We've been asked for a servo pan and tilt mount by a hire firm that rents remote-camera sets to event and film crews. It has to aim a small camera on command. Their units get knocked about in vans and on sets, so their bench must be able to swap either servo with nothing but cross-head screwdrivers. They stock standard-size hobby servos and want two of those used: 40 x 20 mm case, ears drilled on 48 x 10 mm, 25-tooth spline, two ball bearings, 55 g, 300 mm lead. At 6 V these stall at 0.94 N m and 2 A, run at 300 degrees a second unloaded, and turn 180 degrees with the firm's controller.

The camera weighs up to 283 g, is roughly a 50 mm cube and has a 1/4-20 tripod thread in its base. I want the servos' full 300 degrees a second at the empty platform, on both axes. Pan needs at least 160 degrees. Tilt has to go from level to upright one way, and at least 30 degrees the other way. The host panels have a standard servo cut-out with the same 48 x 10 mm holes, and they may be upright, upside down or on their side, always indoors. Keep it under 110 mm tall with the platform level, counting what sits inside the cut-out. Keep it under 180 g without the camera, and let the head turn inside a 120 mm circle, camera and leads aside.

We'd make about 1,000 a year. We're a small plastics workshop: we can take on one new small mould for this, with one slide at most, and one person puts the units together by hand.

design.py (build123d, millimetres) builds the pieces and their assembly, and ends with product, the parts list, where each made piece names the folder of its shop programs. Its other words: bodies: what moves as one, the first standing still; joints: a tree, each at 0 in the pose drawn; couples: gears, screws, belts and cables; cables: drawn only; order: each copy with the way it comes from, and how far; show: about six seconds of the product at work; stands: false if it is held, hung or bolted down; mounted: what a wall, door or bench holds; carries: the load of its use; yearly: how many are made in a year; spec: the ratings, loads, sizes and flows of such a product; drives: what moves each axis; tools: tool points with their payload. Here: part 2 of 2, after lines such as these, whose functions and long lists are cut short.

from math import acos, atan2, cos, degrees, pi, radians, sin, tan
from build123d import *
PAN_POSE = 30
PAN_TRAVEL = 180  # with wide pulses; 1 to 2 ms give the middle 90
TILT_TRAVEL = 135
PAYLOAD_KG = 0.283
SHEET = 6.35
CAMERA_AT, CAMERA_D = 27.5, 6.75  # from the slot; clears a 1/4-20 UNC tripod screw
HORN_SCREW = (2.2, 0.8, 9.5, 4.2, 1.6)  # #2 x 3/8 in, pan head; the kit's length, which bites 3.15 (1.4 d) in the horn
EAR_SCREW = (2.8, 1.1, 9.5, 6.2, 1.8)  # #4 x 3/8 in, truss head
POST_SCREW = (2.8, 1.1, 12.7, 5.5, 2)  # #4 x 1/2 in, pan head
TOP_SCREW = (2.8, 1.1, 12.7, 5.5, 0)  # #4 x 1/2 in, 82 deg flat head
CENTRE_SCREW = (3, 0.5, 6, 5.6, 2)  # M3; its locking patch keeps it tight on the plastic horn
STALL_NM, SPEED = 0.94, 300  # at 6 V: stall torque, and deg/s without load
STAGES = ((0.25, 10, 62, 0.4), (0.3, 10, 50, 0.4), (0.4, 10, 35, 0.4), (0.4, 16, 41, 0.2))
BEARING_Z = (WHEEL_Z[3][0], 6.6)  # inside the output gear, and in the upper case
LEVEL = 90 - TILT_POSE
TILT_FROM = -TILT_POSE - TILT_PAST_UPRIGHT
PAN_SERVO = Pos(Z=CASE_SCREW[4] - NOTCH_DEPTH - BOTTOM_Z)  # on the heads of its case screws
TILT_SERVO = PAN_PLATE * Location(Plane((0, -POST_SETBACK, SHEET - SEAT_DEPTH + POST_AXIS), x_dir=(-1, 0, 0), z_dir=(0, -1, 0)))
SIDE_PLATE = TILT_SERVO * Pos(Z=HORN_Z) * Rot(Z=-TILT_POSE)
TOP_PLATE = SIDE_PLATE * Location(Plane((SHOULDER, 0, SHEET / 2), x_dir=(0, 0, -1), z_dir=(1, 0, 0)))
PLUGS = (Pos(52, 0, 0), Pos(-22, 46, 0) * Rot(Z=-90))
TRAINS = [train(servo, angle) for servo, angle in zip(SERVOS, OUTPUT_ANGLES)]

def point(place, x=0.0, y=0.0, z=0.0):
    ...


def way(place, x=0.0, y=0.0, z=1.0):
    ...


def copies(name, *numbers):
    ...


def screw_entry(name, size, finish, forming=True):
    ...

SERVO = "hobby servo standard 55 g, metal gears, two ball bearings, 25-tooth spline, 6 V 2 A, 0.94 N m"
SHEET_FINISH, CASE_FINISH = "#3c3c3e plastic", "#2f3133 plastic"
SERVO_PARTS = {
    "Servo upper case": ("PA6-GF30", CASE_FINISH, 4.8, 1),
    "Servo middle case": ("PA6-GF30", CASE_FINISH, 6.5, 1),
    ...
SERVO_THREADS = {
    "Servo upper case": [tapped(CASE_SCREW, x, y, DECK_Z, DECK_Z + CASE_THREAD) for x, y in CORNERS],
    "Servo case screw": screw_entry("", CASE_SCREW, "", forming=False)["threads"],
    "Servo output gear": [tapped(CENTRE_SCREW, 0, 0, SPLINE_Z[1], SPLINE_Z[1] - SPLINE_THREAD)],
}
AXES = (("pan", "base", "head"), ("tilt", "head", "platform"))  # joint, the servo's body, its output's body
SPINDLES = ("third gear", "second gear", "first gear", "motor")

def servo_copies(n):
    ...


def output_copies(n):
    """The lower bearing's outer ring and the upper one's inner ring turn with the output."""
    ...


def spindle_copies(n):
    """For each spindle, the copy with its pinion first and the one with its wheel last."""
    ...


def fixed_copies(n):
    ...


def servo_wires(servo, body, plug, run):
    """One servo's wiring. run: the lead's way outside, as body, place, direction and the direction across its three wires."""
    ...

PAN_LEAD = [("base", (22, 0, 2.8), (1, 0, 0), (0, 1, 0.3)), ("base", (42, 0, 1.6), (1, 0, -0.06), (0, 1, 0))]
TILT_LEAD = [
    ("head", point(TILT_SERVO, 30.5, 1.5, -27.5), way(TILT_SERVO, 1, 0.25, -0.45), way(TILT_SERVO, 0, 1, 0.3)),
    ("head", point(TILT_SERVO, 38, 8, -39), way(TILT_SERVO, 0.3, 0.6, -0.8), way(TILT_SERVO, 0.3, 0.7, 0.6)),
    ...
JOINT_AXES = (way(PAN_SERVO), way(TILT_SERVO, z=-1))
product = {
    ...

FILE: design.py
    "pieces": {
        "Pan plate": {"folder": "pan_plate", "material": "ABS", "finish": SHEET_FINISH},
        "Side plate": {"folder": "side_plate", "material": "ABS", "finish": SHEET_FINISH},
        "Top plate": {"folder": "top_plate", "material": "ABS", "finish": SHEET_FINISH},
        "Servo post": {"folder": "servo_post", "material": "ABS", "finish": SHEET_FINISH},
        "Cross horn": {"bought": "four-arm servo horn, 25-tooth spline", "material": "PA6", "finish": "#e8402e plastic", "grams": 2.9},
        "Horn screw": screw_entry("#2 x 3/8 in pan head thread-forming screw, type B blunt point, cross recess", HORN_SCREW, "zinc steel"),
        "Post screw": screw_entry("#4 x 1/2 in pan head thread-forming screw, type B blunt point, cross recess", POST_SCREW, "blackened steel"),
        "Ear screw": screw_entry("#4 x 3/8 in truss head thread-forming screw, type B blunt point, cross recess", EAR_SCREW, "blackened steel"),
        "Top screw": screw_entry("#4 x 1/2 in 82 deg flat head thread-forming screw, type B blunt point, cross recess", TOP_SCREW, "blackened steel"),
        "Centre screw": screw_entry("servo horn screw M3 x 6, cross recess, with locking patch", CENTRE_SCREW, "blackened steel", forming=False),
        **{name: {"bought": SERVO, "material": material, "finish": finish, "grams": grams, "threads": SERVO_THREADS.get(name, [])} for name, (material, finish, grams, _) in SERVO_PARTS.items()},
        "Servo plug": {"bought": "servo lead plug, 3 sockets at 2.54 mm", "material": "PA6", "finish": "black plastic", "grams": 0.4},
    },
    "bodies": {
        "base": [*fixed_copies(1), *copies("Servo plug", 1, 2)],
        "head": [*output_copies(1), *fixed_copies(2), "Pan plate-1", "Cross horn-1", "Centre screw-1", *copies("Horn screw", 1, 2, 3, 4),
                 *copies("Servo post", 1, 2), *copies("Post screw", 1, 2), *copies("Ear screw", 1, 2, 3, 4)],
        "platform": [*output_copies(2), "Side plate-1", "Top plate-1", "Cross horn-2", "Centre screw-2", *copies("Horn screw", 5, 6, 7, 8), *copies("Top screw", 1, 2)],
        **{f"{axis} {spindle}": parts for n, (axis, _, _) in enumerate(AXES, 1) for spindle, parts in zip(SPINDLES, spindle_copies(n))},
    },
    "joints": [
        {"name": "pan", "type": "hinge", "on": "base", "moves": "head", "at": point(PAN_SERVO, z=BEARING_Z[1]), "axis": JOINT_AXES[0], "range": [-PAN_TRAVEL / 2 - PAN_POSE, PAN_TRAVEL / 2 - PAN_POSE]},
        {"name": "tilt", "type": "hinge", "on": "head", "moves": "platform", "at": point(TILT_SERVO, z=BEARING_Z[1]), "axis": JOINT_AXES[1], "range": [TILT_FROM, TILT_FROM + TILT_TRAVEL]},
        *[{"name": f"{axis} {spindle}", "type": "hinge", "on": body, "moves": f"{axis} {spindle}", "at": point(place), "axis": direction}
          for (axis, body, _), places, direction in zip(AXES, TRAINS, JOINT_AXES) for spindle, place in zip(SPINDLES, places[1:])],
    ],
    # The motor drives each train; the couples are listed from the output back, because the controller sets the output's angle
    "couples": [
        {"follows": f"{axis} {SPINDLES[k]}", "drive": f"{axis} {SPINDLES[k - 1]}" if k else axis, "ratio": -wheel_teeth / pinion_teeth,
         "between": [spindle_copies(n)[k][0], spindle_copies(n)[k - 1][-1] if k else f"Servo output gear-{n}"]}
        for n, (axis, _, _) in enumerate(AXES, 1) for k, (_, pinion_teeth, wheel_teeth, _) in enumerate(reversed(STAGES))
    ],
    # Rated is a third of stall. A full load 60 mm from the axis takes 0.17 N m to hold and 0.07 more to reach full speed in 0.1 s.
    "drives": [{"joint": axis, "by": [f"Servo upper case-{n}", f"Servo output gear-{n}"], "rated": round(STALL_NM / 3, 2), "peak": STALL_NM, "speed": SPEED, "brake": False}
               for n, (axis, _, _) in enumerate(AXES, 1)],
    "tools": [{"on": "Top plate-1", "at": point(TOP_PLATE, CAMERA_AT, 0, SHEET), "payload_kg": PAYLOAD_KG}],  # the camera's seat; its weight acts some 25 mm further out
    "carries": [{"on": ["Top plate-1"], "newtons": round(PAYLOAD_KG * 9.81, 1), "way": down}  # upright, hanging and on either side
                for down in ([0, 0, -1], [0, 0, 1], way(TILT_SERVO), way(TILT_SERVO, z=-1))],
    # Supply: one rail, 4.8 to 6 V from the host's receiver or servo controller, 2 A at stall for each servo, on its own plug.
    # Lead of each servo: black ground, red supply, yellow pulses (50 Hz, 1.5 ms at neutral), from the plug through the grommet to the board.
    # Motor: two wires from the board's two pairs of bridge transistors. Potentiometer: three wires to the control chip.
    # There is no brake, fuse, limit switch or stop button: the host fuses and cuts the supply, and sets the end points of both axes.
    "cables": [*servo_wires(PAN_SERVO, "base", PLUGS[0], PAN_LEAD), *servo_wires(TILT_SERVO, "head", PLUGS[1], TILT_LEAD)],
    "order": [
        {"put": [*servo_copies(1), "Servo plug-1"]},  # each servo comes with its plug on its lead
        {"group": "pan deck", "steps": [
            {"put": ["Pan plate-1"]},
            {"put": ["Cross horn-1"], "from": [0, 0, -1], "travel": 15},
            {"put": copies("Horn screw", 1, 2, 3, 4), "from": [0, 0, 1], "travel": 15},
            {"put": copies("Servo post", 1, 2), "from": [0, 0, 1], "travel": 15},
            {"put": copies("Post screw", 1, 2), "from": [0, 0, -1], "travel": 20},  # tightened now, while the underside is open: pegs and seats set the posts, and the ears' holes have 0.85 of play
        ]},
        {"group": "platform", "steps": [
            {"put": ["Side plate-1"]},
            {"put": ["Cross horn-2"], "from": way(SIDE_PLATE, z=-1), "travel": 15},
            {"put": copies("Horn screw", 5, 6, 7, 8), "from": way(SIDE_PLATE), "travel": 15},
            {"put": ["Top plate-1"], "from": way(TOP_PLATE), "travel": 15},
            {"put": copies("Top screw", 1, 2), "from": way(TOP_PLATE), "travel": 20},
        ]},
        {"put": ["@pan deck"], "from": [0, 0, 1], "travel": 20},
        {"put": ["Centre screw-1"], "from": [0, 0, 1], "travel": 40},
        {"put": [*servo_copies(2), "Servo plug-2"], "from": [0, 0, 1], "travel": 35},
        {"put": copies("Ear screw", 1, 2, 3, 4), "from": way(TILT_SERVO), "travel": 25},
        {"put": ["@platform"], "from": way(TILT_SERVO), "travel": 60},
        {"put": ["Centre screw-2"], "from": way(TILT_SERVO), "travel": 20},
    ],
    "show": [
        {"move": {"tilt": LEVEL}, "seconds": 1},
        {"move": {"pan": 50}, "seconds": 0.8},
        {"move": {"pan": -110}, "seconds": 1.6},
        {"move": {"tilt": LEVEL + 35}, "seconds": 0.6},
        {"move": {"pan": -PAN_POSE, "tilt": LEVEL - 45}, "seconds": 1.2},
        {"move": {"pan": 0, "tilt": 0}, "seconds": 0.8},
    ],
    "stands": False,  # the host holds it by the pan servo's ears; those four screws and the camera's are not in the kit
    "mounted": ["Servo upper case-1"],
    "spec": {
        "grams": 158,  # the kit's 48 g and an estimate of 55 g for each servo
        "volts": 6,
        "watts": 24,  # both servos stalled
        "loads": [{"joint": axis, "newton_metres": STALL_NM} for axis, _, _ in AXES],
    },
}
